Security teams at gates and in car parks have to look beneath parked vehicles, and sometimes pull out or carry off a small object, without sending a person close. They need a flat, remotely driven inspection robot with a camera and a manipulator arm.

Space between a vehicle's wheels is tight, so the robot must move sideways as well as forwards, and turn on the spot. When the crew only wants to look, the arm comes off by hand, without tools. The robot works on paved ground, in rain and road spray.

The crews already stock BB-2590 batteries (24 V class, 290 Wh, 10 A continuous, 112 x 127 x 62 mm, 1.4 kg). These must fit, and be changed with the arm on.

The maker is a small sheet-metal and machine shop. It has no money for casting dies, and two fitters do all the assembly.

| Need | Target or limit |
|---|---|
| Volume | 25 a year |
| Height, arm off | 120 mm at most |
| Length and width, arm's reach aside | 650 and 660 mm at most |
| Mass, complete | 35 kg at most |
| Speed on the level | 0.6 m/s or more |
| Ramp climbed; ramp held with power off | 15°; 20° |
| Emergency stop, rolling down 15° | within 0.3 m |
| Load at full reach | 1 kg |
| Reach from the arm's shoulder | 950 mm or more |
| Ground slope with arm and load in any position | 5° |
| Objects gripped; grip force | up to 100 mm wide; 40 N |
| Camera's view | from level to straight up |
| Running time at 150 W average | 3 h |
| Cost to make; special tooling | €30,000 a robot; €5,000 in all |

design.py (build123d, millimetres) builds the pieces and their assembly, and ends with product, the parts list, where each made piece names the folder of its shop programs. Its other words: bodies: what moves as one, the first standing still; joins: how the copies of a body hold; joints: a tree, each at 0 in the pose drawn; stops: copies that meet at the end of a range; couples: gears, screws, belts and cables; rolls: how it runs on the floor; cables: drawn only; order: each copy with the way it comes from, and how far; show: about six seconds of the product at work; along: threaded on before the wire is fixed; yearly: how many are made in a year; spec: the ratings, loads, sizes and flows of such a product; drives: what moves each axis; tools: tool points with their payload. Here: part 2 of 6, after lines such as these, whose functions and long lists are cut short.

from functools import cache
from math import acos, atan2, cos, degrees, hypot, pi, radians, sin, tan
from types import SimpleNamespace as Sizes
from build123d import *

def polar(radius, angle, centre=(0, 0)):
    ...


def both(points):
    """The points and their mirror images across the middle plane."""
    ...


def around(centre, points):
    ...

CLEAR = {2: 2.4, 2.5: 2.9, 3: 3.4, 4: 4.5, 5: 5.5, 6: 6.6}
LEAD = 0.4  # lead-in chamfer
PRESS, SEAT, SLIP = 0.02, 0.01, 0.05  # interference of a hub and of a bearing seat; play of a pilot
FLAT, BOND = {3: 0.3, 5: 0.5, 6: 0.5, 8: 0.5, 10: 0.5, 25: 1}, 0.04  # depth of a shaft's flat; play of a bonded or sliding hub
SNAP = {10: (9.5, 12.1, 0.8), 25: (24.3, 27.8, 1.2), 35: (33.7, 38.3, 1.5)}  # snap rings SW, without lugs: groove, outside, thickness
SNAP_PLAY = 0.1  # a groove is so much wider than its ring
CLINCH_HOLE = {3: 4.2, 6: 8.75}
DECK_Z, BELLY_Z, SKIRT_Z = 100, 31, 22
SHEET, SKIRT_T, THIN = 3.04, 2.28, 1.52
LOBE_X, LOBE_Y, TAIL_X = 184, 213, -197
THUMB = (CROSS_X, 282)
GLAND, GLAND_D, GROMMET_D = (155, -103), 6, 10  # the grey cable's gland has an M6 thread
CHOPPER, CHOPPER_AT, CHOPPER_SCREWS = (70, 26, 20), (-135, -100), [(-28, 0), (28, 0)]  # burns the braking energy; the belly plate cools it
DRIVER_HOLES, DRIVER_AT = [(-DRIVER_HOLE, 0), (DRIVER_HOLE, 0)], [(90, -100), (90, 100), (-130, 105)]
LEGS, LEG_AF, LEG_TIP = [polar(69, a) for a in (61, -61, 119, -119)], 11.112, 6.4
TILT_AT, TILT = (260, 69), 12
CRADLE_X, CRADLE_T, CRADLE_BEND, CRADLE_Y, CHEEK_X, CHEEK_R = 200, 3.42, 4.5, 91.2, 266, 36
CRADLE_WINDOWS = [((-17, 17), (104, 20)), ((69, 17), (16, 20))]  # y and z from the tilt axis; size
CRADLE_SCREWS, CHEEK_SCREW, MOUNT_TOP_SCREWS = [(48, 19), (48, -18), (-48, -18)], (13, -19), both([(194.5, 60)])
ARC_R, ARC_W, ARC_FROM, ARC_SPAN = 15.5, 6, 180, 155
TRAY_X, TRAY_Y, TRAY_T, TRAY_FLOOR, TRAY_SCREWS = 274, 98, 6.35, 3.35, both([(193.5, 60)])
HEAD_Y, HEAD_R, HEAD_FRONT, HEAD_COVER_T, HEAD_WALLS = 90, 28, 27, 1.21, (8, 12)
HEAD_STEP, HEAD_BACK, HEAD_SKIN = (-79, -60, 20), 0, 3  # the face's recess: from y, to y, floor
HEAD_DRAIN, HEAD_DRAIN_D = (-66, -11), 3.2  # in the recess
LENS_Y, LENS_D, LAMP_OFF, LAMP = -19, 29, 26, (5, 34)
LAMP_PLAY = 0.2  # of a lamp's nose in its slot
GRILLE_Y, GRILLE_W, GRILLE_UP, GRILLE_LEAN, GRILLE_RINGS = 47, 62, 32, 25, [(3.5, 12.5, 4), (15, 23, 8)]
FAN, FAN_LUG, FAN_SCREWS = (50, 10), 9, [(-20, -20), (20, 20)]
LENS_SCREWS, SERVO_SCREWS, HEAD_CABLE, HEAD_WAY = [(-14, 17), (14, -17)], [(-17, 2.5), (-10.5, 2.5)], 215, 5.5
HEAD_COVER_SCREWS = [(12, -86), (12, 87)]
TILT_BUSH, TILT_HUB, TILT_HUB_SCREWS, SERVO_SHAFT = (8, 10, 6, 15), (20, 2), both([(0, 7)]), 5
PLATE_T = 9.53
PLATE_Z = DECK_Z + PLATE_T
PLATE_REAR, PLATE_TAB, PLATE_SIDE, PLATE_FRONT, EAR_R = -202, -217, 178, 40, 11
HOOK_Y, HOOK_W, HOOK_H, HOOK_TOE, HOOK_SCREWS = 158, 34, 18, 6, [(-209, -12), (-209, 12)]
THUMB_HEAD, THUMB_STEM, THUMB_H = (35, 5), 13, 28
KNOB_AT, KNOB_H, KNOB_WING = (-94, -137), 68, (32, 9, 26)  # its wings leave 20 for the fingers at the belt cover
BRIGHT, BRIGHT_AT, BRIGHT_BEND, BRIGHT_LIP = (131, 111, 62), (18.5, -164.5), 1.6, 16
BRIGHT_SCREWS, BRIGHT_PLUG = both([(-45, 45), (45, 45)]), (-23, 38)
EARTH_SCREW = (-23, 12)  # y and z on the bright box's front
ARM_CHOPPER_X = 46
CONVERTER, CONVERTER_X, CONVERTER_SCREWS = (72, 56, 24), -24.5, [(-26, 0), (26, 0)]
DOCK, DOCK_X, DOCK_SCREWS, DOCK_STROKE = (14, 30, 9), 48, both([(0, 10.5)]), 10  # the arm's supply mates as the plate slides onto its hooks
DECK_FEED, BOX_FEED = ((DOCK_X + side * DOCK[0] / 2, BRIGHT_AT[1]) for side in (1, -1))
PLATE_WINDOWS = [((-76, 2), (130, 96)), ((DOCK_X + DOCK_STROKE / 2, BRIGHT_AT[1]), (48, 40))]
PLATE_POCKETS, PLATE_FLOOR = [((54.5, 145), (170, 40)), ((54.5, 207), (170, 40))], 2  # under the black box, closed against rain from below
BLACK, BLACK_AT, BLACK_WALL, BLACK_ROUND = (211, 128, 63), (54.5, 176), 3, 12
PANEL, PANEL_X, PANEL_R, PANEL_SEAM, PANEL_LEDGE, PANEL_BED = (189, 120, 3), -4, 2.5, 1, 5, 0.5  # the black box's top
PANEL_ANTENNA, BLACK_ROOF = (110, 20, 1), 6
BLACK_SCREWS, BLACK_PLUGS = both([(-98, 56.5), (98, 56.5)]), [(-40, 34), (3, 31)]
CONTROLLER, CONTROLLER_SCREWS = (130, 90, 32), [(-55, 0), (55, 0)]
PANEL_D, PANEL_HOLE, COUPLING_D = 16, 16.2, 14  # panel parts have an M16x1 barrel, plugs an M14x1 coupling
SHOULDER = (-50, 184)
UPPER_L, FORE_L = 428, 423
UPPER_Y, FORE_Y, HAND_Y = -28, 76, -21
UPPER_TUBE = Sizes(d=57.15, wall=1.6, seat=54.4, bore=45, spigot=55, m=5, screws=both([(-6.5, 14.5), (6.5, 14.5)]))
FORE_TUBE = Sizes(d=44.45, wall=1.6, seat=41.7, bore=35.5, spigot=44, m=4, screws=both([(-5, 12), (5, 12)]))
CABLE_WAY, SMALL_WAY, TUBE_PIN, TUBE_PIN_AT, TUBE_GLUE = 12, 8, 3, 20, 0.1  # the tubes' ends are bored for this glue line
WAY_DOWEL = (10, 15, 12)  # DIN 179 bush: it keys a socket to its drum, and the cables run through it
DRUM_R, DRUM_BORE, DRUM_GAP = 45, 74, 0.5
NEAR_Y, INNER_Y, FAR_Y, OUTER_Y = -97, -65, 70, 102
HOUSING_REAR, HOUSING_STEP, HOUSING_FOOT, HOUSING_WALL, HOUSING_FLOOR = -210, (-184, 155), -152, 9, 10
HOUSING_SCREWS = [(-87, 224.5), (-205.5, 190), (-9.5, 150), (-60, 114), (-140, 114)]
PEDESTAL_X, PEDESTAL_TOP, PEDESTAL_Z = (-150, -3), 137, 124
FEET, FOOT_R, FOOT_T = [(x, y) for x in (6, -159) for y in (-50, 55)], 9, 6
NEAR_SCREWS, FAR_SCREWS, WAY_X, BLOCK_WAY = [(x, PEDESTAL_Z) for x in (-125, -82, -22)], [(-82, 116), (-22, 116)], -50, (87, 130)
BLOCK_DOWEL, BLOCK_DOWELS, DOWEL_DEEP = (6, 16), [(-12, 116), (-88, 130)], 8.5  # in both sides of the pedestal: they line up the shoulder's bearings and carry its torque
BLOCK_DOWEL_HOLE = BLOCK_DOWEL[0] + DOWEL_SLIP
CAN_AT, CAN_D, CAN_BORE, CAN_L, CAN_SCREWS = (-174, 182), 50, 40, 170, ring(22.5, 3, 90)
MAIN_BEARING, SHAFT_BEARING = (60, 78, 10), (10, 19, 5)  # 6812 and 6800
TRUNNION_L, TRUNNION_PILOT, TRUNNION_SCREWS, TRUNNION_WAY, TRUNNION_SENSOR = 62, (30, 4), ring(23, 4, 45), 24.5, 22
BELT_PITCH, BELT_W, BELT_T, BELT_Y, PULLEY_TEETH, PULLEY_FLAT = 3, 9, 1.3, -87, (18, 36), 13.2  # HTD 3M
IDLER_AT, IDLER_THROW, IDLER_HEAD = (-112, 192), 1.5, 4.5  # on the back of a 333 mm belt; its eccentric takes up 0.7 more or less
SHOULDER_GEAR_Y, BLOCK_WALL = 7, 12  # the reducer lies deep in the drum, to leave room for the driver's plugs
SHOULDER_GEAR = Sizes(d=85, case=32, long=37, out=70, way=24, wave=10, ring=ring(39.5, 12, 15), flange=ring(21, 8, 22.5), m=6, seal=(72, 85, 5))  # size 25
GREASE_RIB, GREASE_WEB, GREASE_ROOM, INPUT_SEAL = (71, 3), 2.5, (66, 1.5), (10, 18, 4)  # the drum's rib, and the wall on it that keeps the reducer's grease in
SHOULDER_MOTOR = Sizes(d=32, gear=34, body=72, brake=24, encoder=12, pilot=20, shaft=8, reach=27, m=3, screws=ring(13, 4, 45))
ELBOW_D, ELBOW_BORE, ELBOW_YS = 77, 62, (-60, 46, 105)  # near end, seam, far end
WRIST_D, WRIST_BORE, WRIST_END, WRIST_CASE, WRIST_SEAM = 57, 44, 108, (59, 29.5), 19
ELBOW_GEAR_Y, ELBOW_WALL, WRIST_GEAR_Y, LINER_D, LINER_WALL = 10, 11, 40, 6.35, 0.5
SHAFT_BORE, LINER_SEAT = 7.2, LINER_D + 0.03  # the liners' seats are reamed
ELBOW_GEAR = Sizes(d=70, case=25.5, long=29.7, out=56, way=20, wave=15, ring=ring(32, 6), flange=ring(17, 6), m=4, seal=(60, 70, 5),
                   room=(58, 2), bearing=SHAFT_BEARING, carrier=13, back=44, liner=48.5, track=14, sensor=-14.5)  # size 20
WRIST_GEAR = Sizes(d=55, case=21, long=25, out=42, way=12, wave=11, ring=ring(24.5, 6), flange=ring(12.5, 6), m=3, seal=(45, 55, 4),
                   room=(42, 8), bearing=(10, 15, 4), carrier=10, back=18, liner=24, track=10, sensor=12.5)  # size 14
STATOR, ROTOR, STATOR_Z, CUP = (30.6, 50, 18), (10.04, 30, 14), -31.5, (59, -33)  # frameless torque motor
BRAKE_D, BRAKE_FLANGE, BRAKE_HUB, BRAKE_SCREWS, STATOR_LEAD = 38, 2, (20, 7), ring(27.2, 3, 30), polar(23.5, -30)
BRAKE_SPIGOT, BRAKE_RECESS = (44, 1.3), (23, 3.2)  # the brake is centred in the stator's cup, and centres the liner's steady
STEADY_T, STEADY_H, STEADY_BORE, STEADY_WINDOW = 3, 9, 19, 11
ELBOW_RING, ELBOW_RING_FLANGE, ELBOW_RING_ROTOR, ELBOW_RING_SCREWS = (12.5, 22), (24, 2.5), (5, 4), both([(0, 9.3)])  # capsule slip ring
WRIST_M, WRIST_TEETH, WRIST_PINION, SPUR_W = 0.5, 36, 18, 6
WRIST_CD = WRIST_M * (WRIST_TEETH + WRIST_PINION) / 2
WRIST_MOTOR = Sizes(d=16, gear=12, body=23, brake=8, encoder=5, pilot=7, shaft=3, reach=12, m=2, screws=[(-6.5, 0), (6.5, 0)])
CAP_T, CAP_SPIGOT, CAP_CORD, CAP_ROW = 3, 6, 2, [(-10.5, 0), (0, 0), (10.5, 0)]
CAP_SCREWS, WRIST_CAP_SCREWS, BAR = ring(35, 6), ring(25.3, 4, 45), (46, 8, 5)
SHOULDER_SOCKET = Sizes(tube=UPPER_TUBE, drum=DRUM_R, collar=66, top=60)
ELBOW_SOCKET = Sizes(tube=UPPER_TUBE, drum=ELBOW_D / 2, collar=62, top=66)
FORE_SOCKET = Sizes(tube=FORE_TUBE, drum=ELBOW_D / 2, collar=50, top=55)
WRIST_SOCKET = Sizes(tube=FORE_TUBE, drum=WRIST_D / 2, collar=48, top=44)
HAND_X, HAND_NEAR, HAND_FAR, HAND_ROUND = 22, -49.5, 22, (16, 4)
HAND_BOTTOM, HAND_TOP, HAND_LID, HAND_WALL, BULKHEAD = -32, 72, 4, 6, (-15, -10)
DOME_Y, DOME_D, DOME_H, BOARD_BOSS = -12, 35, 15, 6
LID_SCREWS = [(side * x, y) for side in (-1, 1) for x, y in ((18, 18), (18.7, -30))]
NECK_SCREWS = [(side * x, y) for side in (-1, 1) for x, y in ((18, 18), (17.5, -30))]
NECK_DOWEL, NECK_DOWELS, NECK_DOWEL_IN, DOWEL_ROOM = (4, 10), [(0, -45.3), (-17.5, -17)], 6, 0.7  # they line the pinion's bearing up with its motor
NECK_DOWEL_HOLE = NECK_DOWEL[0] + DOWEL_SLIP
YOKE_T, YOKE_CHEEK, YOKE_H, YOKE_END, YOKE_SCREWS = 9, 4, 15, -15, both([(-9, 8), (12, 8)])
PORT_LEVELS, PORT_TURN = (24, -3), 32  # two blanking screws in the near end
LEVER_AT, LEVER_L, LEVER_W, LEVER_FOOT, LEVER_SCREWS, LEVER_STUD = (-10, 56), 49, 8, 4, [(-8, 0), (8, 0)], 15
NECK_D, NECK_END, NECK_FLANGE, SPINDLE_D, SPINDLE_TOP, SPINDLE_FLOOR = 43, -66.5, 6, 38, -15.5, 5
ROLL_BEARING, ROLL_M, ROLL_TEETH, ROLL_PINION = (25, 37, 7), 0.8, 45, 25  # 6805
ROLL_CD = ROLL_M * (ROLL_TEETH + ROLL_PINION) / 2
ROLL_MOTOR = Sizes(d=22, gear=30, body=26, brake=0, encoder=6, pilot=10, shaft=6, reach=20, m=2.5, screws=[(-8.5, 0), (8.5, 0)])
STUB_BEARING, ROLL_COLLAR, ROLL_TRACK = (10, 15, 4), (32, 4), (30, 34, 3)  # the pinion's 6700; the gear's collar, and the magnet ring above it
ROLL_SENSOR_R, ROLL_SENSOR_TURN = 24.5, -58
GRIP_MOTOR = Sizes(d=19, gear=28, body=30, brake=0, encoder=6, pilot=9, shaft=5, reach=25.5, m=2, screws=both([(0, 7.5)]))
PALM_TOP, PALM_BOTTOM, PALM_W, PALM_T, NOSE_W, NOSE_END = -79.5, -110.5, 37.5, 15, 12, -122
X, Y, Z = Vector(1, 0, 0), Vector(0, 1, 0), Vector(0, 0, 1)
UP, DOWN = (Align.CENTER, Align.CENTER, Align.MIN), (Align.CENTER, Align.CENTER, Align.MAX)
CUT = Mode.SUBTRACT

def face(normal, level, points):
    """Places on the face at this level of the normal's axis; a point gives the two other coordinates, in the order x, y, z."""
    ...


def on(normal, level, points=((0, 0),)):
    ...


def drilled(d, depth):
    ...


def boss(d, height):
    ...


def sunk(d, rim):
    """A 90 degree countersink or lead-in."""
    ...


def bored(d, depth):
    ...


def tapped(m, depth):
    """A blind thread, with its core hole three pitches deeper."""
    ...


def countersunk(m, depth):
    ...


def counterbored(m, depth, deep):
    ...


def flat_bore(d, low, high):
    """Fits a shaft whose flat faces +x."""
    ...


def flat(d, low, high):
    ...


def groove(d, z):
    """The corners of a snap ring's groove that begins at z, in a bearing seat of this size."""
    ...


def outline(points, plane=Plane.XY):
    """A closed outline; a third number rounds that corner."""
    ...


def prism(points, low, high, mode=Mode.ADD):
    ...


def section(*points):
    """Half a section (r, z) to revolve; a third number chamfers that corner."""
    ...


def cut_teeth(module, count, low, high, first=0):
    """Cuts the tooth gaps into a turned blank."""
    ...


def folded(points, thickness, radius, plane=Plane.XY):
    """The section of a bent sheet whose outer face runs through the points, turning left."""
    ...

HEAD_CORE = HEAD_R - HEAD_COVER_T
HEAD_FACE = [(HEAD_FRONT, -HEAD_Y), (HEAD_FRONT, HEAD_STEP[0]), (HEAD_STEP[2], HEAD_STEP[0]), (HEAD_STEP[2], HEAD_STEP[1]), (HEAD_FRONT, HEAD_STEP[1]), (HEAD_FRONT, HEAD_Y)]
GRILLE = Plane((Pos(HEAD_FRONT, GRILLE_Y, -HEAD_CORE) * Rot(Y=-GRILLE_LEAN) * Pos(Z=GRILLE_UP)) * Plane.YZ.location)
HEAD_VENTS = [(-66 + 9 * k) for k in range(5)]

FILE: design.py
@cache
def make_camera_cradle():
    """About the tilt axis."""
    back, nose, out = CRADLE_X - TILT_AT[0], CHEEK_X - TILT_AT[0], CRADLE_Y + CRADLE_T
    with BuildPart() as p:
        extrude(folded([(nose, out), (back, out), (back, -out), (nose, -out)], CRADLE_T, CRADLE_BEND), CHEEK_R, both=True)
        with Locations(*face(Y, CRADLE_Y, [(nose, 0)]), *face(-Y, -CRADLE_Y, [(nose, 0)])):
            boss(2 * CHEEK_R, CRADLE_T)
        with BuildSketch(Plane.YZ):
            for at, size in CRADLE_WINDOWS:
                with Locations(at):
                    RectangleRounded(*size, 3)
        extrude(amount=back, mode=CUT)
        with BuildSketch(Plane.XZ):
            with BuildLine(mode=Mode.PRIVATE):
                arc = CenterArc((0, 0), ARC_R, ARC_FROM, ARC_SPAN)
            SlotArc(arc, ARC_W)
        extrude(amount=out, mode=CUT)
        with on(Y, out):
            drilled(TILT_BUSH[0], 2 * out)
        with on(Y, out, [polar(TILT_HUB_SCREWS[1][1], a) for a in (90, 270)]):
            drilled(2.5, 2 * out)
        with on(-Y, -out, [CHEEK_SCREW]):
            drilled(3, CRADLE_T)
        with on(X, back + CRADLE_T, CRADLE_SCREWS):
            drilled(CLEAR[4], CRADLE_T)
    return p.part


@cache
def make_camera_tray():
    back, rim = LOBE_X + SHEET, 3
    with BuildPart() as p:
        prism([(back, -TRAY_Y), (TRAY_X, -TRAY_Y, 6), (TRAY_X, TRAY_Y, 6), (back, TRAY_Y)], BELLY_Z - TRAY_T, BELLY_Z)
        with BuildSketch(Plane.XY.offset(BELLY_Z)):
            with Locations((CRADLE_X, 0)):
                RectangleRounded(TRAY_X - rim - CRADLE_X, 2 * (TRAY_Y - rim), 4.2, align=(Align.MIN, Align.CENTER))
        extrude(amount=TRAY_FLOOR - TRAY_T, mode=CUT)
        with on(-Z, BELLY_Z - TRAY_T, TRAY_SCREWS):
            countersunk(4, TRAY_T)
    return p.part


def grille(inner, outer, count):
    with BuildSketch() as cell:
        Circle(outer)
        Circle(inner, mode=CUT)
        with PolarLocations(0, count // 2, 0, 180):
            Rectangle(2 * outer + 2, 2, rotation=45, mode=CUT)
        fillet(cell.vertices(), 2.5)  # the cutter's radius
    return cell.sketch


@cache
def make_camera_head():
    near, far = HEAD_WALLS[0] - HEAD_Y, HEAD_Y - HEAD_WALLS[1]
    with BuildPart() as p:
        prism([(-HEAD_CORE, -HEAD_Y), *HEAD_FACE, (-HEAD_CORE, HEAD_Y)], -HEAD_CORE, HEAD_CORE)
        with BuildSketch(Plane.XZ):
            Circle(HEAD_CORE)
            Rectangle(HEAD_FRONT, 2 * HEAD_CORE, align=(Align.MIN, Align.CENTER))
        extrude(amount=HEAD_Y, both=True, mode=Mode.INTERSECT)
        with Locations((HEAD_BACK, near, 0)):
            Box(HEAD_R, far - near, 2 * HEAD_R, align=(Align.MAX, Align.MIN, Align.CENTER), mode=CUT)
        for first, floor in ((near, HEAD_STEP[2] - HEAD_SKIN), (HEAD_STEP[1] + HEAD_SKIN, HEAD_FRONT - HEAD_SKIN)):
            with BuildSketch(Plane.YZ.offset(HEAD_BACK)):
                with Locations((first, 0)):
                    RectangleRounded(GRILLE_Y - GRILLE_W / 2 - HEAD_SKIN - first, 2 * (HEAD_CORE - HEAD_SKIN), 6, align=(Align.MIN, Align.CENTER))
            extrude(amount=floor - HEAD_BACK, mode=CUT)
        with Locations(GRILLE, Plane(GRILLE.offset(-HEAD_SKIN).location * Rot(X=180))):
            Box(GRILLE_W, 4 * HEAD_R, 2 * HEAD_R, align=UP, mode=CUT)
        with on(X, HEAD_FRONT, [(LENS_Y, 0)]):
            drilled(LENS_D, 3)
            drilled(LENS_D + 7, 1.2)
        with BuildSketch(Plane.YZ.offset(HEAD_FRONT)):
            with Locations((LENS_Y - LAMP_OFF, 0), (LENS_Y + LAMP_OFF, 0)):
                SlotOverall(LAMP[1] + LAMP_PLAY, LAMP[0] + LAMP_PLAY, rotation=90)
        extrude(amount=-3, mode=CUT)
        with on(X, HEAD_FRONT, around((LENS_Y, 0), LENS_SCREWS)):
            countersunk(2.5, 3)
        with on(X, HEAD_STEP[2], [HEAD_DRAIN]):
            drilled(HEAD_DRAIN_D, HEAD_SKIN)
        for cells in GRILLE_RINGS:
            extrude(GRILLE * grille(*cells), HEAD_SKIN, dir=-GRILLE.z_dir, mode=CUT)
        with Locations(GRILLE), Locations(*FAN_SCREWS):
            drilled(3, HEAD_SKIN)
        with Locations(*face(-Y, -HEAD_Y, [(0, 0)])):
            bored(TILT_BUSH[1], HEAD_WALLS[0])
        with Locations(*face(Y, HEAD_Y, [(0, 0)])):
            bored(TILT_BUSH[1], HEAD_WALLS[1])
        with on(-Y, -HEAD_Y, SERVO_SCREWS):
            countersunk(2.5, HEAD_WALLS[0])
        with on(-Y, -HEAD_Y, [polar(ARC_R, HEAD_CABLE)]):
            drilled(HEAD_WAY, HEAD_WALLS[0])
        with on(-Z, -HEAD_CORE, HEAD_COVER_SCREWS):
            tapped(2.5, 6)
    return p.part


@cache
def make_camera_cover():
    with BuildPart() as p:
        with BuildSketch(Plane.XZ):
            for radius, mode in ((HEAD_R, Mode.ADD), (HEAD_CORE, CUT)):
                Circle(radius, mode=mode)
                Rectangle(HEAD_FRONT + 2, 2 * radius, align=(Align.MIN, Align.CENTER), mode=mode)
        extrude(amount=HEAD_Y, both=True)
        prism([(-HEAD_R, -HEAD_Y), *HEAD_FACE, (-HEAD_R, HEAD_Y)], -HEAD_R, HEAD_R, Mode.INTERSECT)
        with Locations((HEAD_FRONT - 2 * HEAD_CORE * tan(radians(GRILLE_LEAN)), GRILLE_Y, 0)):
            Box(HEAD_R, GRILLE_W, HEAD_R, align=(Align.MIN, Align.CENTER, Align.MIN), mode=CUT)
        with on(-Z, -HEAD_R, HEAD_COVER_SCREWS):
            drilled(CLEAR[2.5], HEAD_COVER_T)
        with on(-X, -HEAD_R, [(y, 0) for y in HEAD_VENTS]):
            drilled(5, 3)
    return p.part


TILT_HUB_L = CRADLE_Y + CRADLE_T - HEAD_Y + TILT_BUSH[2] - 1


@cache
def make_tilt_hub():
    journal, (d, t) = (TILT_BUSH[0] - 0.04) / 2, TILT_HUB
    with BuildPart() as p:
        revolve(section((CLEAR[2.5] / 2, t), (CLEAR[2.5] / 2, -TILT_HUB_L), (journal, -TILT_HUB_L, LEAD), (journal, 0), (d / 2, 0), (d / 2, t, LEAD)))
        flat_bore(SERVO_SHAFT, -TILT_HUB_L, SERVO_SHAFT - TILT_HUB_L)
        with on(-Z, -TILT_HUB_L):
            sunk(SERVO_SHAFT - 2 * FLAT[SERVO_SHAFT], SERVO_SHAFT + 0.6)
        with on(Z, t, TILT_HUB_SCREWS):
            drilled(CLEAR[2.5], t)
    return p.part


# ================================================================ Adapter plate and boxes
BASE_SCREWS = BRIGHT_SCREWS + around((CONVERTER_X, 0), CONVERTER_SCREWS) + around((ARM_CHOPPER_X, 0), [q[::-1] for q in CHOPPER_SCREWS])
BOX_SCREWS = around(BRIGHT_AT, BASE_SCREWS) + around(BLACK_AT, BLACK_SCREWS + CONTROLLER_SCREWS)
HOOK_SPOTS = both(around((0, HOOK_Y), HOOK_SCREWS))


@cache
def make_adapter_plate():
    (x, y), edge = THUMB, 5
    near, near_in, near_front, near_rear = BRIGHT_AT[1] - BRIGHT[1] / 2 - 12, BRIGHT_AT[1] + BRIGHT[1] / 2 + edge, BRIGHT_AT[0] + BRIGHT[0] / 2 + edge, BRIGHT_AT[0] - BRIGHT[0] / 2 - 1
    far, far_in, far_front, far_rear = BLACK_AT[1] + BLACK[1] / 2 + edge, BLACK_AT[1] - BLACK[1] / 2 - 12, BLACK_AT[0] + BLACK[0] / 2 + 12, BLACK_AT[0] - BLACK[0] / 2 - edge
    tab = HOOK_Y - HOOK_W / 2 - 3
    with BuildPart() as p:
        prism([(PLATE_REAR, -tab, 6), (PLATE_TAB, -tab, 3), (PLATE_TAB, -PLATE_SIDE, 3), (near_rear, -PLATE_SIDE, 10), (near_rear, near, 18),
               (x - EAR_R, near, 28), (x - EAR_R, -y - EAR_R, EAR_R - 0.5), (x + EAR_R, -y - EAR_R, EAR_R - 0.5), (x + EAR_R, near + 4, 28), (near_front, near + 4, 8),
               (near_front, near_in, 8), (PLATE_FRONT, near_in, 20), (PLATE_FRONT, far_in, 20), (far_front, far_in, 10), (far_front, far, 10),
               (x + EAR_R, far, 28), (x + EAR_R, y + EAR_R, EAR_R - 0.5), (x - EAR_R, y + EAR_R, EAR_R - 0.5), (x - EAR_R, far, 28), (far_rear, far, 18),
               (far_rear, PLATE_SIDE, 10), (PLATE_TAB, PLATE_SIDE, 3), (PLATE_TAB, tab, 3), (PLATE_REAR, tab, 6)], DECK_Z, PLATE_Z)
        for openings, floor in ((PLATE_WINDOWS, 0), (PLATE_POCKETS, PLATE_FLOOR)):
            with BuildSketch(Plane.XY.offset(DECK_Z + floor)):
                for at, size in openings:
                    with Locations(at):
                        RectangleRounded(*size, 10)
            extrude(amount=PLATE_T, mode=CUT)
        with on(Z, PLATE_Z, both([THUMB]) + [KNOB_AT]):
            drilled(CLEAR[6], PLATE_T)
        with on(Z, PLATE_Z, FEET):
            drilled(5, PLATE_T)
        with on(Z, PLATE_Z, HOOK_SPOTS):
            countersunk(4, PLATE_T)
        with on(-Z, DECK_Z, BOX_SCREWS):
            countersunk(3, PLATE_T)
    return p.part


@cache
def make_plate_hook():
    """Its toe slides into the slot of the rear wall."""
    back, front, toe, low = PLATE_TAB + 1, TAIL_X - 3, TAIL_X + 6, DECK_Z - HOOK_H
    with BuildPart() as p:
        extrude(outline([(back, DECK_Z), (back, low, 3), (toe, low, 1), (toe, low + HOOK_TOE, 2), (front, low + HOOK_TOE), (front, DECK_Z)], Plane.XZ), HOOK_W / 2, both=True)
        with on(Z, DECK_Z, HOOK_SCREWS):
            tapped(4, 9)
    return p.part


THUMB_L = PLATE_T + SHEET + 12


@cache
def make_thumb_screw():
    (d, t), stem = THUMB_HEAD, THUMB_STEM / 2
    with BuildPart() as p:
        revolve(section((0, -THUMB_L), (3, -THUMB_L, 0.7), (3, -PLATE_T), (2.3, -PLATE_T), (2.3, -PLATE_T + 2.5), (3, -PLATE_T + 2.5), (3, 0), (stem, 0, LEAD),
                        (stem, THUMB_H - t), (d / 2, THUMB_H - t, 0.6), (d / 2, THUMB_H, 0.6), (0, THUMB_H)))
    return p.part


@cache
def make_bright_base():
    x, y, z = BRIGHT[0] / 2, BRIGHT[1] / 2 - THIN - 0.3, BRIGHT[2] - THIN - 0.8
    feed = (BOX_FEED[0] - BRIGHT_AT[0], 0)
    with BuildPart() as p:
        extrude(folded([(-x, z), (-x, 0), (x, 0), (x, z)], THIN, BRIGHT_BEND, Plane.XZ), y, both=True)
        with on(Z, THIN, BASE_SCREWS + around(feed, DOCK_SCREWS)):
            drilled(CLEAR[3], THIN)
        with on(Z, THIN, [feed]):
            drilled(GROMMET_D, THIN)
        with on(X, x, [BRIGHT_PLUG]):
            drilled(PANEL_HOLE, THIN)
        with on(X, x, [EARTH_SCREW]):
            drilled(CLEAR[3], THIN)
    return p.part


BRIGHT_LIP_X = (-62, 62)  # the cover's lips


@cache
def make_bright_cover():
    x, y, z, lip = BRIGHT[0] / 2, BRIGHT[1] / 2, BRIGHT[2], BRIGHT[1] / 2 - BRIGHT_LIP
    with BuildPart() as p:
        extrude(folded([(lip, THIN), (y, THIN), (y, z), (-y, z), (-y, THIN), (-lip, THIN)], THIN, BRIGHT_BEND, Plane.YZ), x, both=True)
        with Locations((BRIGHT_LIP_X[0] - x, 0, 0), (BRIGHT_LIP_X[1] + x, 0, 0)):
            Box(2 * x, 2 * y, 2 * THIN + BRIGHT_BEND, align=UP, mode=CUT)
        with on(-Z, THIN, BRIGHT_SCREWS):
            drilled(CLINCH_HOLE[3], THIN)
    return p.part


@cache
def make_black_box():
    x, y, z = BLACK[0] / 2, BLACK[1] / 2, BLACK[2]
    with BuildPart() as p:
        with BuildSketch():
            RectangleRounded(*BLACK[:2], 3)
        extrude(amount=z)
        extrude(outline([(-x, 0), (x, 0), (x, z, BLACK_ROUND), (-x, z)], Plane.XZ), y, both=True, mode=Mode.INTERSECT)
        with BuildSketch() as room:
            Rectangle(2 * (x - BLACK_WALL), 2 * (y - BLACK_WALL))
            with Locations(*BLACK_SCREWS):
                Rectangle(9.2, 9.2, mode=CUT)
            fillet([v for v in room.vertices() if abs(v.X) > x - BLACK_WALL - 0.1 or abs(v.Y) > y - BLACK_WALL - 0.1], 8.2)
        extrude(amount=z - BLACK_ROOF, mode=CUT)
        for grow, radius, depth in ((PANEL_SEAM, PANEL_R + PANEL_SEAM, PANEL[2] + PANEL_BED), (-PANEL_LEDGE, 10, BLACK_ROOF)):  # the top panel's rebate and opening
            with BuildSketch(Plane.XY.offset(z)):
                with Locations((PANEL_X, 0)):
                    RectangleRounded(PANEL[0] + 2 * grow, PANEL[1] + 2 * grow, radius)
            extrude(amount=-depth, mode=CUT)
        with on(-Z, 0, BLACK_SCREWS):
            tapped(3, 9)
        with on(X, x, BLACK_PLUGS):
            drilled(PANEL_D, BLACK_WALL + 4)
    return p.part


@cache
def make_box_panel():
    """The black box's top, bedded in silicone. It is plastic, so that the radio works through it."""
    with BuildPart() as p:
        with BuildSketch():
            RectangleRounded(*PANEL[:2], PANEL_R)
        extrude(amount=PANEL[2])
    return p.part


# ================================================================ Shoulder
# Housing, cover, pedestal and far block stand in the robot's frame; turned pieces have z along their axis.
HOUSING_FRONT, HOUSING_TOP = SHOULDER[0] + DRUM_R, SHOULDER[1] + DRUM_R
POCKET_Y = INNER_Y - HOUSING_FLOOR
BOSS_L = FAR_Y - SHOULDER_GEAR_Y - SHOULDER_GEAR.long
BLOCK_FLOOR = FAR_Y - BOSS_L + BLOCK_WALL
PULLEY_R = [n * BELT_PITCH / pi / 2 - 0.38 for n in PULLEY_TEETH]
MOTOR_WAY_TURN, WAY_Z = -70, PEDESTAL_Z + 1  # the motor's cable stays outside the belt's loop
MOTOR_WAY = polar(CAN_BORE / 2 - 0.5, MOTOR_WAY_TURN, CAN_AT)

IDLER_SCREW, IDLER_FOOT = (IDLER_AT[0] + IDLER_THROW, IDLER_AT[1]), POCKET_Y - BELT_Y - SHAFT_BEARING[2]


def housing_outline(y, inset=0):
    i, (step_x, step_z) = inset, HOUSING_STEP
    return outline([(HOUSING_FRONT - i, PLATE_Z + i, 3 + 0.6 * i), (HOUSING_FRONT - i, HOUSING_TOP - i, DRUM_R - i), (HOUSING_REAR + i, HOUSING_TOP - i, 20 - i),
                    (HOUSING_REAR + i, step_z + i, 3 + 0.6 * i), (step_x + i / 2, step_z + i, 16 + i), (HOUSING_FOOT + i / 2, PLATE_Z + i, 6 + 0.3 * i)], Plane.XZ.offset(-y))


@cache
def make_belt_housing():
    with BuildPart() as p:
        extrude(housing_outline(NEAR_Y), INNER_Y - NEAR_Y, dir=Y)
        extrude(housing_outline(NEAR_Y, HOUSING_WALL), POCKET_Y - NEAR_Y, dir=Y, mode=CUT)
        with on(-Y, NEAR_Y, HOUSING_SCREWS):
            tapped(3, 7)
        with on(Y, INNER_Y, [SHOULDER]):
            bored(TRUNNION_PILOT[0], HOUSING_FLOOR)
        with on(Y, INNER_Y, [CAN_AT]):
            bored(SHOULDER_MOTOR.pilot, HOUSING_FLOOR)
        for m, points in ((4, around(SHOULDER, TRUNNION_SCREWS)), (3, around(CAN_AT, CAN_SCREWS + SHOULDER_MOTOR.screws)), (5, NEAR_SCREWS)):
            with on(Y, INNER_Y, points):
                drilled(CLEAR[m], HOUSING_FLOOR)
        with on(Y, INNER_Y, [(SHOULDER[0], SHOULDER[1] - TRUNNION_WAY), MOTOR_WAY]):
            drilled(SMALL_WAY, HOUSING_FLOOR)
        with on(Y, INNER_Y, [(WAY_X, WAY_Z)]):
            drilled(CABLE_WAY, HOUSING_FLOOR)
        with on(Y, INNER_Y, [IDLER_SCREW]):
            drilled(CLEAR[4], HOUSING_FLOOR)
        with on(Y, INNER_Y, BLOCK_DOWELS):
            drilled(BLOCK_DOWEL_HOLE, DOWEL_DEEP)
    return p.part


@cache
def make_idler_eccentric():
    """A socket on its hexagon tensions the belt, and a screw from behind the housing clamps it; two bearings between the hexagon and a snap ring are the idler."""
    seat, top = (SHAFT_BEARING[0] + SEAT) / 2, IDLER_FOOT + 2 * SHAFT_BEARING[2]
    with BuildPart() as p:
        with BuildSketch(Plane.XY.offset(top)):
            RegularPolygon(LEG_AF / 2, 6, major_radius=False)
        extrude(amount=IDLER_HEAD)
        revolve(section((0, 0), (seat, 0, 0.3), *groove(SHAFT_BEARING[0], IDLER_FOOT - CLIP_GROOVE), (seat, top), (0, top)))
        with on(-Z, 0, [(IDLER_THROW, 0)]):
            tapped(4, 12)
    return p.part


@cache
def make_belt_cover():
    with BuildPart() as p:
        extrude(housing_outline(NEAR_Y), SHEET, dir=-Y)
        with on(-Y, NEAR_Y - SHEET, HOUSING_SCREWS):
            countersunk(3, SHEET)
    return p.part


@cache
def make_pedestal():
    rear, front = PEDESTAL_X
    with BuildPart() as p:
        prism([(rear, INNER_Y), (front, INNER_Y), (front, FAR_Y), (rear, FAR_Y)], PLATE_Z, PEDESTAL_TOP)
        for x, y in FEET:
            wall, out = (front, FOOT_R) if x > 0 else (rear, -FOOT_R)
            prism([(wall - out, y - FOOT_R - 6), (wall, y - FOOT_R - 6), (wall, y - FOOT_R, 5), (x + out, y - FOOT_R, FOOT_R - 1), (x + out, y + FOOT_R, FOOT_R - 1),
                   (wall, y + FOOT_R, 5), (wall, y + FOOT_R + 6), (wall - out, y + FOOT_R + 6)], PLATE_Z, PLATE_Z + FOOT_T)
        prism([(rear + 4, INNER_Y + 15, 9), (front - 4, INNER_Y + 15, 9), (front - 4, FAR_Y - 15, 9), (rear + 4, FAR_Y - 15, 9)], PLATE_Z, PEDESTAL_TOP - 4.5, CUT)
        with on(Z, PLATE_Z + FOOT_T, FEET):
            drilled(CLEAR[5], FOOT_T)
        for normal, y, screws in ((-Y, INNER_Y, NEAR_SCREWS), (Y, FAR_Y, FAR_SCREWS)):
            with on(normal, y, screws):
                drilled(5, 15)
            with on(normal, y, [(WAY_X, WAY_Z)]):
                drilled(CABLE_WAY, 15)
            with on(normal, y, BLOCK_DOWELS):
                drilled(BLOCK_DOWEL[0], DOWEL_DEEP)
    return p.part


@cache
def make_far_block():
    g, way_y, way_z = SHOULDER_GEAR, *BLOCK_WAY
    with BuildPart() as p:
        with BuildSketch(Plane.XZ.offset(-FAR_Y)):
            with Locations(SHOULDER):
                Circle(DRUM_R)
                Rectangle(2 * DRUM_R, SHOULDER[1] - PLATE_Z, align=(Align.CENTER, Align.MAX))
        extrude(amount=FAR_Y - OUTER_Y)
        with on(-Y, FAR_Y, [SHOULDER]):
            boss(g.seal[0], BOSS_L)
            boss(g.way - SLIP, BOSS_L + 2)
        with on(Y, OUTER_Y, [SHOULDER]):
            bored(ELBOW_BORE, OUTER_Y - BLOCK_FLOOR)
        with on(Y, BLOCK_FLOOR, around(SHOULDER, g.flange)):
            drilled(CLEAR[g.m], BLOCK_WALL)
        with on(Y, OUTER_Y, around(SHOULDER, CAP_SCREWS)):
            tapped(2.5, 7)
        with on(Y, OUTER_Y, FAR_SCREWS):
            counterbored(5, OUTER_Y - FAR_Y, 12)
        with on(-Z, PLATE_Z, [(WAY_X, way_y)]):
            drilled(CABLE_WAY + 4.5, SHOULDER[1] - PLATE_Z - 20)
        with on(-Y, FAR_Y, [(WAY_X, WAY_Z)]):
            drilled(CABLE_WAY, way_y - FAR_Y)
        with on(-Y, FAR_Y, BLOCK_DOWELS):
            drilled(BLOCK_DOWEL_HOLE, DOWEL_DEEP)
        with on(X, HOUSING_FRONT, [BLOCK_WAY]):
            drilled(PANEL_D, 14)
            drilled(PANEL_D - 1, HOUSING_FRONT - WAY_X)
    return p.part


def socket_seat(radius, z, tube):
    """Tapped holes and the hollow dowel's seat for a socket on the +y side of a drum."""
    with on(Y, radius, around((0, z), tube.screws)):
        drilled(tube.m, radius)
    with on(Y, radius, [(0, z)]):
        drilled(WAY_DOWEL[1], radius)


DRUM_FROM, DRUM_TO = INNER_Y + DRUM_GAP, FAR_Y - DRUM_GAP
MAIN_Y = INNER_Y + 1
GREASE_Y = SHOULDER_GEAR_Y - GREASE_ROOM[1] - GREASE_WEB - 0.1


@cache
def make_shoulder_drum():
    """The reducer's bearing locates it; the main bearing is pressed in, and slides on the trunnion."""
    seat, gear, inner, rib = (MAIN_BEARING[1] - SEAT) / 2, SHOULDER_GEAR.d / 2 + 0.01, MAIN_Y + MAIN_BEARING[2], GREASE_RIB[0] / 2
    with BuildPart() as p:
        revolve(section((seat, DRUM_FROM, LEAD), (DRUM_R, DRUM_FROM, LEAD), (DRUM_R, DRUM_TO, LEAD), (gear, DRUM_TO, LEAD), (gear, SHOULDER_GEAR_Y),
                        (DRUM_BORE / 2, SHOULDER_GEAR_Y, LEAD), (DRUM_BORE / 2, GREASE_Y), (rib, GREASE_Y), (rib, GREASE_Y - GREASE_RIB[1]), (DRUM_BORE / 2, GREASE_Y - GREASE_RIB[1]),
                        (DRUM_BORE / 2, inner), (seat, inner)))
        socket_seat(DRUM_R, UPPER_Y, UPPER_TUBE)
        with on(Z, SHOULDER_GEAR_Y, SHOULDER_GEAR.ring):
            tapped(3, 9)
    return p.part


@cache
def make_grease_wall():
    """Shut in between the drum's rib and the reducer. It stands 2 behind the wave generator, and its lip seal runs on the input shaft."""
    r, room, rim, seat, floor = (DRUM_BORE - SLIP) / 2, GREASE_ROOM[0] / 2, GREASE_WEB + GREASE_ROOM[1], INPUT_SEAL[1] / 2, GREASE_WEB - INPUT_SEAL[2]
    with BuildPart() as p:
        revolve(section((seat - 2.5, floor - 1.5), (seat + 3, floor - 1.5, LEAD), (seat + 3, 0), (r, 0, LEAD), (r, rim), (room, rim), (room, GREASE_WEB),
                        (seat, GREASE_WEB, LEAD), (seat, floor), (seat - 2.5, floor)))
    return p.part


TRUNNION_FACE = 1 + MAIN_BEARING[2]


@cache
def make_trunnion():
    (pilot, deep), seat, bore, wide = TRUNNION_PILOT, (MAIN_BEARING[0] - 3 * SEAT) / 2, (SHAFT_BEARING[1] - SEAT) / 2, SHAFT_BEARING[2]
    with BuildPart() as p:
        revolve(section((bore, -deep, LEAD), ((pilot - SLIP) / 2, -deep, LEAD), ((pilot - SLIP) / 2, 0), (seat, 0), (seat, TRUNNION_FACE, 1), (13, TRUNNION_FACE),
                        (13, TRUNNION_L, LEAD), (bore, TRUNNION_L, LEAD), (bore, TRUNNION_L - wide), (8, TRUNNION_L - wide), (8, wide - deep), (bore, wide - deep)))
        with on(-Z, 0, TRUNNION_SCREWS):
            drilled(4, TRUNNION_FACE)
        with on(-Z, 0, [(0, -TRUNNION_WAY)]):
            drilled(SMALL_WAY, TRUNNION_FACE)
        with on(-Z, 0, [(0, TRUNNION_SENSOR)]):
            drilled(2, TRUNNION_FACE)
    return p.part


SHAFT_BEARINGS = (-TRUNNION_PILOT[1], TRUNNION_L - SHAFT_BEARING[2])
CLIP_T = SNAP[SHAFT_BEARING[0]][2]
CLIP_GROOVE = CLIP_T + SNAP_PLAY


@cache
def make_shoulder_shaft():
    seat, near, far = (SHAFT_BEARING[0] + SEAT) / 2, BELT_Y - INNER_Y - 7, SHOULDER_GEAR_Y - INNER_Y + 6.5
    first, second = SHAFT_BEARINGS[0] + SHAFT_BEARING[2], SHAFT_BEARINGS[1]
    with BuildPart() as p:
        revolve(section((0, near), (seat, near, LEAD), *groove(SHAFT_BEARING[0], SHAFT_BEARINGS[0] - CLIP_GROOVE), (seat, first), (6.35, first), (6.35, second), (seat, second),
                        *groove(SHAFT_BEARING[0], TRUNNION_L), (seat, far, LEAD), (0, far)))
        flat(SHAFT_BEARING[0], near, near + PULLEY_FLAT)
    return p.part


@cache
def make_motor_can():
    with BuildPart() as p:
        revolve(section((CAN_BORE / 2, 0, LEAD), (CAN_D / 2, 0, LEAD), (CAN_D / 2, CAN_L, 1.5), (0, CAN_L), (0, CAN_L - 20), (CAN_BORE / 2, CAN_L - 20)))
        with on(-Z, 0, CAN_SCREWS):
            tapped(3, 8)
    return p.part


# ================================================================ Sockets and tubes
def socket(s):
    """z along the link from the drum's axis, which is y."""
    tube, spigot, floor, way = s.tube, s.tube.seat / 2 - TUBE_GLUE, s.drum + 5, WAY_DOWEL[1] / 2
    with BuildPart() as p:
        revolve(section((way, 10), (s.collar / 2, 10), (s.collar / 2, s.top, 1), (spigot, s.top), (spigot, s.top + tube.spigot, 1),
                        (tube.bore / 2, s.top + tube.spigot), (tube.bore / 2, floor), (way, floor)))
        with on(Y, s.collar):
            drilled(2 * s.drum, 2 * s.collar)
        with on(Z, floor, tube.screws):
            drilled(CLEAR[tube.m], floor)
        with on(-X, -spigot, [(0, s.top + TUBE_PIN_AT)]):
            drilled(TUBE_PIN, spigot)
    return p.part


@cache
def make_shoulder_socket():
    return socket(SHOULDER_SOCKET)


@cache
def make_elbow_socket():
    return socket(ELBOW_SOCKET)


@cache
def make_forearm_socket():
    return socket(FORE_SOCKET)


@cache
def make_wrist_socket():
    return socket(WRIST_SOCKET)


def link_tube(length, first, second):
    tube, low, high = first.tube, first.top, length - second.top
    with BuildPart() as p:
        with BuildSketch(Plane.XY.offset(low)):
            Circle(tube.d / 2)
            Circle(tube.d / 2 - tube.wall, mode=CUT)
        extrude(amount=high - low)
        with Locations(*face(-Z, low, [(0, 0)]), *face(Z, high, [(0, 0)])):
            drilled(tube.seat, tube.spigot + 1)
            sunk(tube.seat, tube.seat + 0.6)
        with on(-X, -tube.d / 2, [(0, low + TUBE_PIN_AT), (0, high - TUBE_PIN_AT)]):
            drilled(TUBE_PIN, tube.d / 2)
    return p.part


@cache
def make_upper_tube():
    return link_tube(UPPER_L, SHOULDER_SOCKET, ELBOW_SOCKET)


@cache
def make_forearm_tube():
    return link_tube(FORE_L, FORE_SOCKET, WRIST_SOCKET)


# ================================================================ Elbow and wrist
# z runs along the axis toward the output, from the back of the strain wave gear; the socket is on the +y side.
clip_at = lambda g: -g.room[1] - 2 * g.bearing[2]
ELBOW_NEAR, ELBOW_SEAM, ELBOW_FAR = (y - ELBOW_GEAR_Y for y in ELBOW_YS)
ELBOW_FLOOR = ELBOW_GEAR.long + ELBOW_WALL
WRIST_REAR = WRIST_GEAR_Y - WRIST_END
YOKE_FACE = WRIST_GEAR_Y - HAND_Y - HAND_FAR  # where the hand's body lies on the yoke


@cache
def make_elbow_housing():
    r, gear, seat, ledge = ELBOW_D / 2, ELBOW_GEAR.d / 2 + 0.01, -ELBOW_GEAR.carrier, CUP[0] / 2 + 0.3
    with BuildPart() as p:
        revolve(section((ELBOW_BORE / 2, ELBOW_NEAR, 0.8), (r, ELBOW_NEAR), (r, ELBOW_SEAM, LEAD), (gear, ELBOW_SEAM, LEAD), (gear, seat),
                        (ledge, seat), (ledge, seat - 14), (ELBOW_BORE / 2, seat - 14)))
        socket_seat(r, UPPER_Y - ELBOW_GEAR_Y, UPPER_TUBE)
        with on(Z, seat, ELBOW_GEAR.ring):
            tapped(3, 8)
        with on(-Z, ELBOW_NEAR, CAP_SCREWS):
            tapped(2.5, 7)
    return p.part


def carrier_bore(g, lip, end):
    (room, deep), seat = g.room, (g.bearing[1] - SEAT) / 2
    return [(room / 2, 0), (room / 2, -deep), (seat, -deep, 0.3), (seat, clip_at(g)), (seat - lip, clip_at(g)), (seat - lip, end)]


@cache
def make_elbow_carrier():
    """Carries the input shaft's bearings, the stator in its cup and the brake on the cup's rim."""
    g, r, cup, stator, floor = ELBOW_GEAR, (ELBOW_GEAR.d - SLIP) / 2, CUP[0] / 2, STATOR[1] / 2 + 0.02, STATOR_Z + STATOR[2]
    with BuildPart() as p:
        revolve(section((stator, floor), (stator, CUP[1], LEAD), (cup, CUP[1], LEAD), (cup, -g.carrier), (r, -g.carrier, LEAD), (r, 0, LEAD), *carrier_bore(g, 1.5, floor)))
        with on(Z, 0, g.ring):
            drilled(CLEAR[3], g.carrier)
        with on(-Z, CUP[1], BRAKE_SCREWS):
            tapped(2.5, 7)
    return p.part


@cache
def make_wrist_case():
    g, r, end, pilot, gear = WRIST_GEAR, WRIST_CASE[0] / 2, WRIST_CASE[1], (WRIST_BORE - SLIP) / 2, WRIST_GEAR.d / 2 + 0.01
    with BuildPart() as p:
        revolve(section((pilot, -g.back, LEAD), (pilot, -g.carrier), (r, -g.carrier, 0.8), (r, WRIST_SEAM), (r - 0.6, WRIST_SEAM), (r - 0.6, WRIST_SEAM + 1.3), (r, WRIST_SEAM + 1.3),
                        (r, end, LEAD), (gear, end, LEAD), (gear, 0), *carrier_bore(g, 0.5, -g.back)))
        with on(Z, 0, g.ring):
            drilled(CLEAR[3], g.carrier)
        with on(-Z, -g.back, [(0, -WRIST_CD)]):
            drilled(WRIST_MOTOR.pilot, g.back - g.room[1])
        with on(Z, -g.room[1], around((0, -WRIST_CD), WRIST_MOTOR.screws)):
            counterbored(WRIST_MOTOR.m, g.back - g.room[1], 3)
        with on(-Z, -g.back, [(0, g.sensor)]):
            tapped(2, 5.5)
    return p.part


@cache
def make_wrist_drum():
    r, seat = WRIST_D / 2, -WRIST_GEAR.carrier
    with BuildPart() as p:
        revolve(section((WRIST_BORE / 2, WRIST_REAR, 0.8), (r, WRIST_REAR), (r, seat), (WRIST_BORE / 2, seat, 0.3)))
        socket_seat(r, WRIST_GEAR_Y - FORE_Y, FORE_TUBE)
        with on(Z, seat, WRIST_GEAR.ring):
            tapped(3, 10)
        with on(-Z, WRIST_REAR, WRIST_CAP_SCREWS):
            tapped(2.5, 7)
    return p.part


def input_shaft(g, end, *collar):
    """Hollow, for the cable; it runs in two bearings between its collar and a snap ring."""
    seat, clip, wave, bore = (g.bearing[0] + SEAT) / 2, clip_at(g), (g.wave + PRESS) / 2, SHAFT_BORE / 2
    revolve(section((bore, end), (seat, end, 0.3), *groove(g.bearing[0], clip - CLIP_GROOVE), (seat, -g.room[1]), (5.75, -g.room[1]), *collar,
                    (wave + 1.5, -1), (wave + 1.5, 0.5), (wave, 0.5), (wave, 6.5, LEAD), (bore, 6.5)))


def motor_pinion(module, count, motor, hub, wide, cut, stub=None):
    """Its sleeve fits the motor's flatted shaft; the teeth stand from z = 0 to wide, and beyond them may be a stub for a bearing of this size."""
    tip, sleeve, end = module * (count + 2) / 2, motor.shaft / 2 + 1.5, wide + (1 + stub[2] if stub else 0)
    journal = [(5.75, wide), (5.75, wide + 1), ((stub[0] + SEAT) / 2, wide + 1), ((stub[0] + SEAT) / 2, end, 0.3)] if stub else []
    with BuildPart() as p:
        revolve(section((0, -hub), (sleeve, -hub, 0.3), (sleeve, 0), (tip, 0), (tip, wide), *journal, (0, end)))
        flat_bore(motor.shaft, -hub, end)
        with on(-Z, -hub):
            sunk(motor.shaft - 2 * FLAT[motor.shaft], motor.shaft + 0.6)
        if cut:
            cut_teeth(module, count, 0, wide)
    return p.part


@cache
def make_elbow_shaft():
    with BuildPart() as p:
        input_shaft(ELBOW_GEAR, CUP[1] - BRAKE_HUB[1], (5.75, -1))
    return p.part


@cache
def make_wrist_shaft(cut=True):
    tip, low = WRIST_M * (WRIST_TEETH + 2) / 2, -1 - SPUR_W
    with BuildPart() as p:
        input_shaft(WRIST_GEAR, clip_at(WRIST_GEAR) - 2.8, (5.75, low), (tip, low), (tip, -1))
        if cut:
            cut_teeth(WRIST_M, WRIST_TEETH, low, -1)
    return p.part


@cache
def make_wrist_pinion(cut=True):
    return motor_pinion(WRIST_M, WRIST_PINION, WRIST_MOTOR, 7, SPUR_W + 0.5, cut)


@cache
def make_elbow_output():
    g, r, seam, liner, pilot = ELBOW_GEAR, ELBOW_D / 2, ELBOW_SEAM + DRUM_GAP, LINER_SEAT / 2, (ELBOW_GEAR.way - SLIP) / 2
    with BuildPart() as p:
        revolve(section((liner, g.long - 2, 0.3), (pilot, g.long - 2, LEAD), (pilot, g.long), (g.seal[0] / 2, g.long, LEAD), (g.seal[0] / 2, seam), (r, seam, LEAD),
                        (r, ELBOW_FAR), (ELBOW_BORE / 2, ELBOW_FAR, 0.8), (ELBOW_BORE / 2, ELBOW_FLOOR), (liner, ELBOW_FLOOR)))
        socket_seat(r, FORE_Y - ELBOW_GEAR_Y, FORE_TUBE)
        with on(Z, ELBOW_FLOOR, g.flange):
            drilled(CLEAR[g.m], ELBOW_WALL)
        with on(Z, ELBOW_FLOOR, ELBOW_RING_SCREWS):
            tapped(2, 6.5)
        with on(Z, ELBOW_FAR, CAP_SCREWS):
            tapped(2.5, 7)
    return p.part


def liner(g, top):
    """Keeps the cable off the input shaft, and turns the output encoder's magnet."""
    with BuildPart() as p:
        with BuildSketch(Plane.XY.offset(-g.liner)):
            Circle(LINER_D / 2)
            Circle(LINER_D / 2 - LINER_WALL, mode=CUT)
        extrude(amount=top + g.liner)
    return p.part


@cache
def make_elbow_liner():
    return liner(ELBOW_GEAR, ELBOW_FLOOR)


@cache
def make_liner_steady():
    """The bearing of the elbow liner's free end. It closes the brake over the input shaft, and its collar, open to the read head, keeps the leads off the magnet ring."""
    r, bore = (BRAKE_RECESS[0] - SLIP) / 2, LINER_SEAT / 2
    with BuildPart() as p:
        revolve(section((bore, 0, LEAD), (r, 0, LEAD), (r, STEADY_H, LEAD), (STEADY_BORE / 2, STEADY_H), (STEADY_BORE / 2, STEADY_T), (bore, STEADY_T)))
        with Locations((0, 0, STEADY_T)):
            Box(STEADY_WINDOW, 2 * r, STEADY_H, align=(Align.CENTER, Align.MIN, Align.MIN), mode=CUT)
    return p.part


@cache
def make_wrist_liner():
    return liner(WRIST_GEAR, YOKE_FACE)


def cap(d, bore, wall, screws):
    """The drum's end face is z = 0; the spigot reaches down into it and carries an O-ring."""
    spigot, root, hollow = bore / 2 - SLIP, bore / 2 - 0.775 * CAP_CORD, bore / 2 - wall
    revolve(section((0, 0), (hollow, 0), (hollow, -CAP_SPIGOT), (spigot, -CAP_SPIGOT, LEAD), (spigot, -4.3), (root, -4.3), (root, -1.7), (spigot, -1.7), (spigot, 0),
                    (d / 2, 0), (d / 2, CAP_T, 0.6), (0, CAP_T)))
    with on(Z, CAP_T, screws):
        drilled(CLEAR[2.5], CAP_T)


@cache
def make_drum_cap():
    with BuildPart() as p:
        cap(ELBOW_D, ELBOW_BORE, 3, CAP_SCREWS + CAP_ROW)
    return p.part


@cache
def make_wrist_cap():
    with BuildPart() as p:
        cap(WRIST_D, WRIST_BORE, 4, WRIST_CAP_SCREWS)
    return p.part


@cache
def make_board_bar():
    """Holds a joint board on the inside of a cap."""
    with BuildPart() as p:
        Box(*BAR, align=DOWN)
        with on(Z, 0, CAP_ROW):
            drilled(2.5, BAR[2])
        with on(Z, 0, DRIVER_HOLES):
            drilled(3, BAR[2])
        with Locations((0, 0, -BAR[2])):
            Box(28, BAR[1], 1, align=UP, mode=CUT)
    return p.part


# ================================================================ Hand
@cache
def make_wrist_yoke():
    """In the wrist's output frame: its cheeks take the hand's body between them."""
    g, plate, end = WRIST_GEAR, YOKE_FACE - YOKE_T, WRIST_GEAR_Y - HAND_Y - YOKE_END
    with BuildPart() as p:
        revolve(section((0, g.long - 1.5), ((g.way - SLIP) / 2, g.long - 1.5, 0.3), ((g.way - SLIP) / 2, g.long), (g.seal[0] / 2, g.long, LEAD), (g.seal[0] / 2, plate),
                        (WRIST_CASE[0] / 2, plate), (WRIST_CASE[0] / 2, YOKE_FACE), (0, YOKE_FACE)))
        with BuildSketch(Plane.XY.offset(YOKE_FACE)):
            Rectangle(2 * (HAND_X + YOKE_CHEEK), 2 * YOKE_H)
            Rectangle(2 * HAND_X + 2 * SLIP, 2 * YOKE_H, mode=CUT)
            Circle(WRIST_CASE[0] / 2, mode=Mode.INTERSECT)
        extrude(amount=end - YOKE_FACE)
        with on(Z, YOKE_FACE):
            drilled(LINER_SEAT, YOKE_FACE)
        with on(Z, YOKE_FACE, g.flange):
            counterbored(g.m, YOKE_FACE - g.long, 3.5)
        with on(X, HAND_X + YOKE_CHEEK, [(z, WRIST_GEAR_Y - HAND_Y - y) for y, z in YOKE_SCREWS]):
            drilled(CLEAR[3], 2 * (HAND_X + YOKE_CHEEK))
    return p.part


def hand_outline(inset=0, near=HAND_ROUND[0], far=HAND_ROUND[1]):
    x = HAND_X - inset
    return [(-x, HAND_NEAR + inset, near), (x, HAND_NEAR + inset, near), (x, HAND_FAR - inset, far), (-x, HAND_FAR - inset, far)]


PORTS = [Pos(HAND_X - HAND_ROUND[0], HAND_NEAR + HAND_ROUND[0]) * Rot(Z=PORT_TURN) * at for at in face(-Y, -HAND_ROUND[0], [(0, z) for z in PORT_LEVELS])]
ROLL_SENSOR_LEAD = polar(ROLL_SENSOR_R - 4.5, ROLL_SENSOR_TURN)


@cache
def make_hand_body():
    with BuildPart() as p:
        prism(hand_outline(), HAND_BOTTOM, HAND_TOP)
        prism(hand_outline(HAND_WALL, 10, 8.5), BULKHEAD[1], HAND_TOP, CUT)
        with on(Z, BULKHEAD[0]):
            drilled(ROLL_M * (ROLL_TEETH + 2) + 2, BULKHEAD[0] - HAND_BOTTOM)
        with on(Z, BULKHEAD[0], [(0, -ROLL_CD)]):
            drilled(26, BULKHEAD[0] - HAND_BOTTOM)
        with on(Z, BULKHEAD[0], [polar(ROLL_SENSOR_R - 2, ROLL_SENSOR_TURN)]):  # room for the read head
            drilled(16.5, BULKHEAD[0] - HAND_BOTTOM)
        for at, d in ((polar(ROLL_SENSOR_R, ROLL_SENSOR_TURN), 2), (ROLL_SENSOR_LEAD, 3.5), ((0, 0), GRIP_MOTOR.d + 3)):
            with on(-Z, BULKHEAD[0], [at]):
                drilled(d, 5)
        with on(-Z, BULKHEAD[0], [(0, -ROLL_CD)]):
            drilled(ROLL_MOTOR.pilot, 5)
        with on(-Z, BULKHEAD[0], around((0, -ROLL_CD), ROLL_MOTOR.screws)):
            drilled(CLEAR[2.5], 5)
        with on(-Z, HAND_BOTTOM, NECK_SCREWS):
            tapped(2.5, 7)
        with on(-Z, HAND_BOTTOM, NECK_DOWELS):
            drilled(NECK_DOWEL[0], NECK_DOWEL_IN + DOWEL_ROOM)
        with on(Z, HAND_TOP, LID_SCREWS):
            tapped(2.5, 7)
        with Locations(*face(X, HAND_X, YOKE_SCREWS + around(LEVER_AT, LEVER_SCREWS)), *face(-X, -HAND_X, YOKE_SCREWS)):
            drilled(3, HAND_WALL + 2.5)
        with on(Y, HAND_FAR):
            drilled(CABLE_WAY, HAND_WALL + 1)
        with Locations(*PORTS):
            drilled(3, HAND_WALL + 0.5)
    return p.part


@cache
def make_hand_lid():
    top = HAND_TOP + HAND_LID
    with BuildPart() as p:
        prism(hand_outline(), HAND_TOP, top)
        with on(Z, top, [(0, DOME_Y)]):
            boss(DOME_D, DOME_H)
        with on(-Z, HAND_TOP, [(0, DOME_Y)]):  # hollow, to save weight
            drilled(DOME_D - 8, HAND_LID + DOME_H - 3)
        with on(-Z, HAND_TOP, [(y, DOME_Y + x) for x, y in DRIVER_HOLES]):
            boss(7, BOARD_BOSS)
        with on(-Z, HAND_TOP - BOARD_BOSS, [(y, DOME_Y + x) for x, y in DRIVER_HOLES]):
            tapped(3, 6)
        with on(Z, top, LID_SCREWS):
            countersunk(2.5, HAND_LID)
    return p.part


@cache
def make_lever():
    """The bracket that stands out from the hand's front."""
    w, foot = LEVER_W / 2, LEVER_FOOT
    with BuildPart() as p:
        prism([(0, -12), (foot, -12), (foot, -w, 1.2), (LEVER_L, -w, 2), (LEVER_L, w, 2), (foot, w, 1.2), (foot, 12), (0, 12)], -w, w)
        with on(X, foot, LEVER_SCREWS):
            drilled(CLEAR[3], foot)
        with on(-Y, -w, [(LEVER_STUD, 0)]):
            drilled(3, LEVER_W)
    return p.part


ROLL_BEARINGS = (NECK_END + 1, HAND_BOTTOM - ROLL_BEARING[2])

@cache
def make_neck():
    with BuildPart() as p:
        prism(hand_outline(), HAND_BOTTOM - NECK_FLANGE, HAND_BOTTOM)
        with on(Z, NECK_END):
            boss(NECK_D, HAND_BOTTOM - NECK_END)
        with on(Z, HAND_BOTTOM):
            bored(ROLL_BEARING[1] - SEAT, ROLL_BEARING[2])
            drilled(ROLL_BEARING[1] - 4, HAND_BOTTOM - NECK_END)
        with on(-Z, NECK_END):
            bored(ROLL_BEARING[1] - SEAT, ROLL_BEARING[2] + 1)
        with on(Z, HAND_BOTTOM, [(0, -ROLL_CD)]):  # the pinion's bearing slides in here
            bored(STUB_BEARING[1] + SEAT, STUB_BEARING[2])
            drilled(STUB_BEARING[1] - 2, STUB_BEARING[2] + 0.5)
        with on(Z, HAND_BOTTOM, NECK_DOWELS):
            drilled(NECK_DOWEL_HOLE, NECK_DOWEL[1] - NECK_DOWEL_IN + DOWEL_ROOM)
        with on(-Z, HAND_BOTTOM - NECK_FLANGE, NECK_SCREWS):
            countersunk(2.5, NECK_FLANGE)
    return p.part


GRIP_FACE, ROLL_GEAR_Z = PALM_TOP + SPINDLE_FLOOR, HAND_BOTTOM + 1
ROLL_TRACK_Z = ROLL_GEAR_Z + SPUR_W + ROLL_COLLAR[1]
ROLL_CLIP, ROLL_SET_Z = ROLL_TRACK_Z + ROLL_TRACK[2], ROLL_TRACK_Z - ROLL_COLLAR[1] / 2
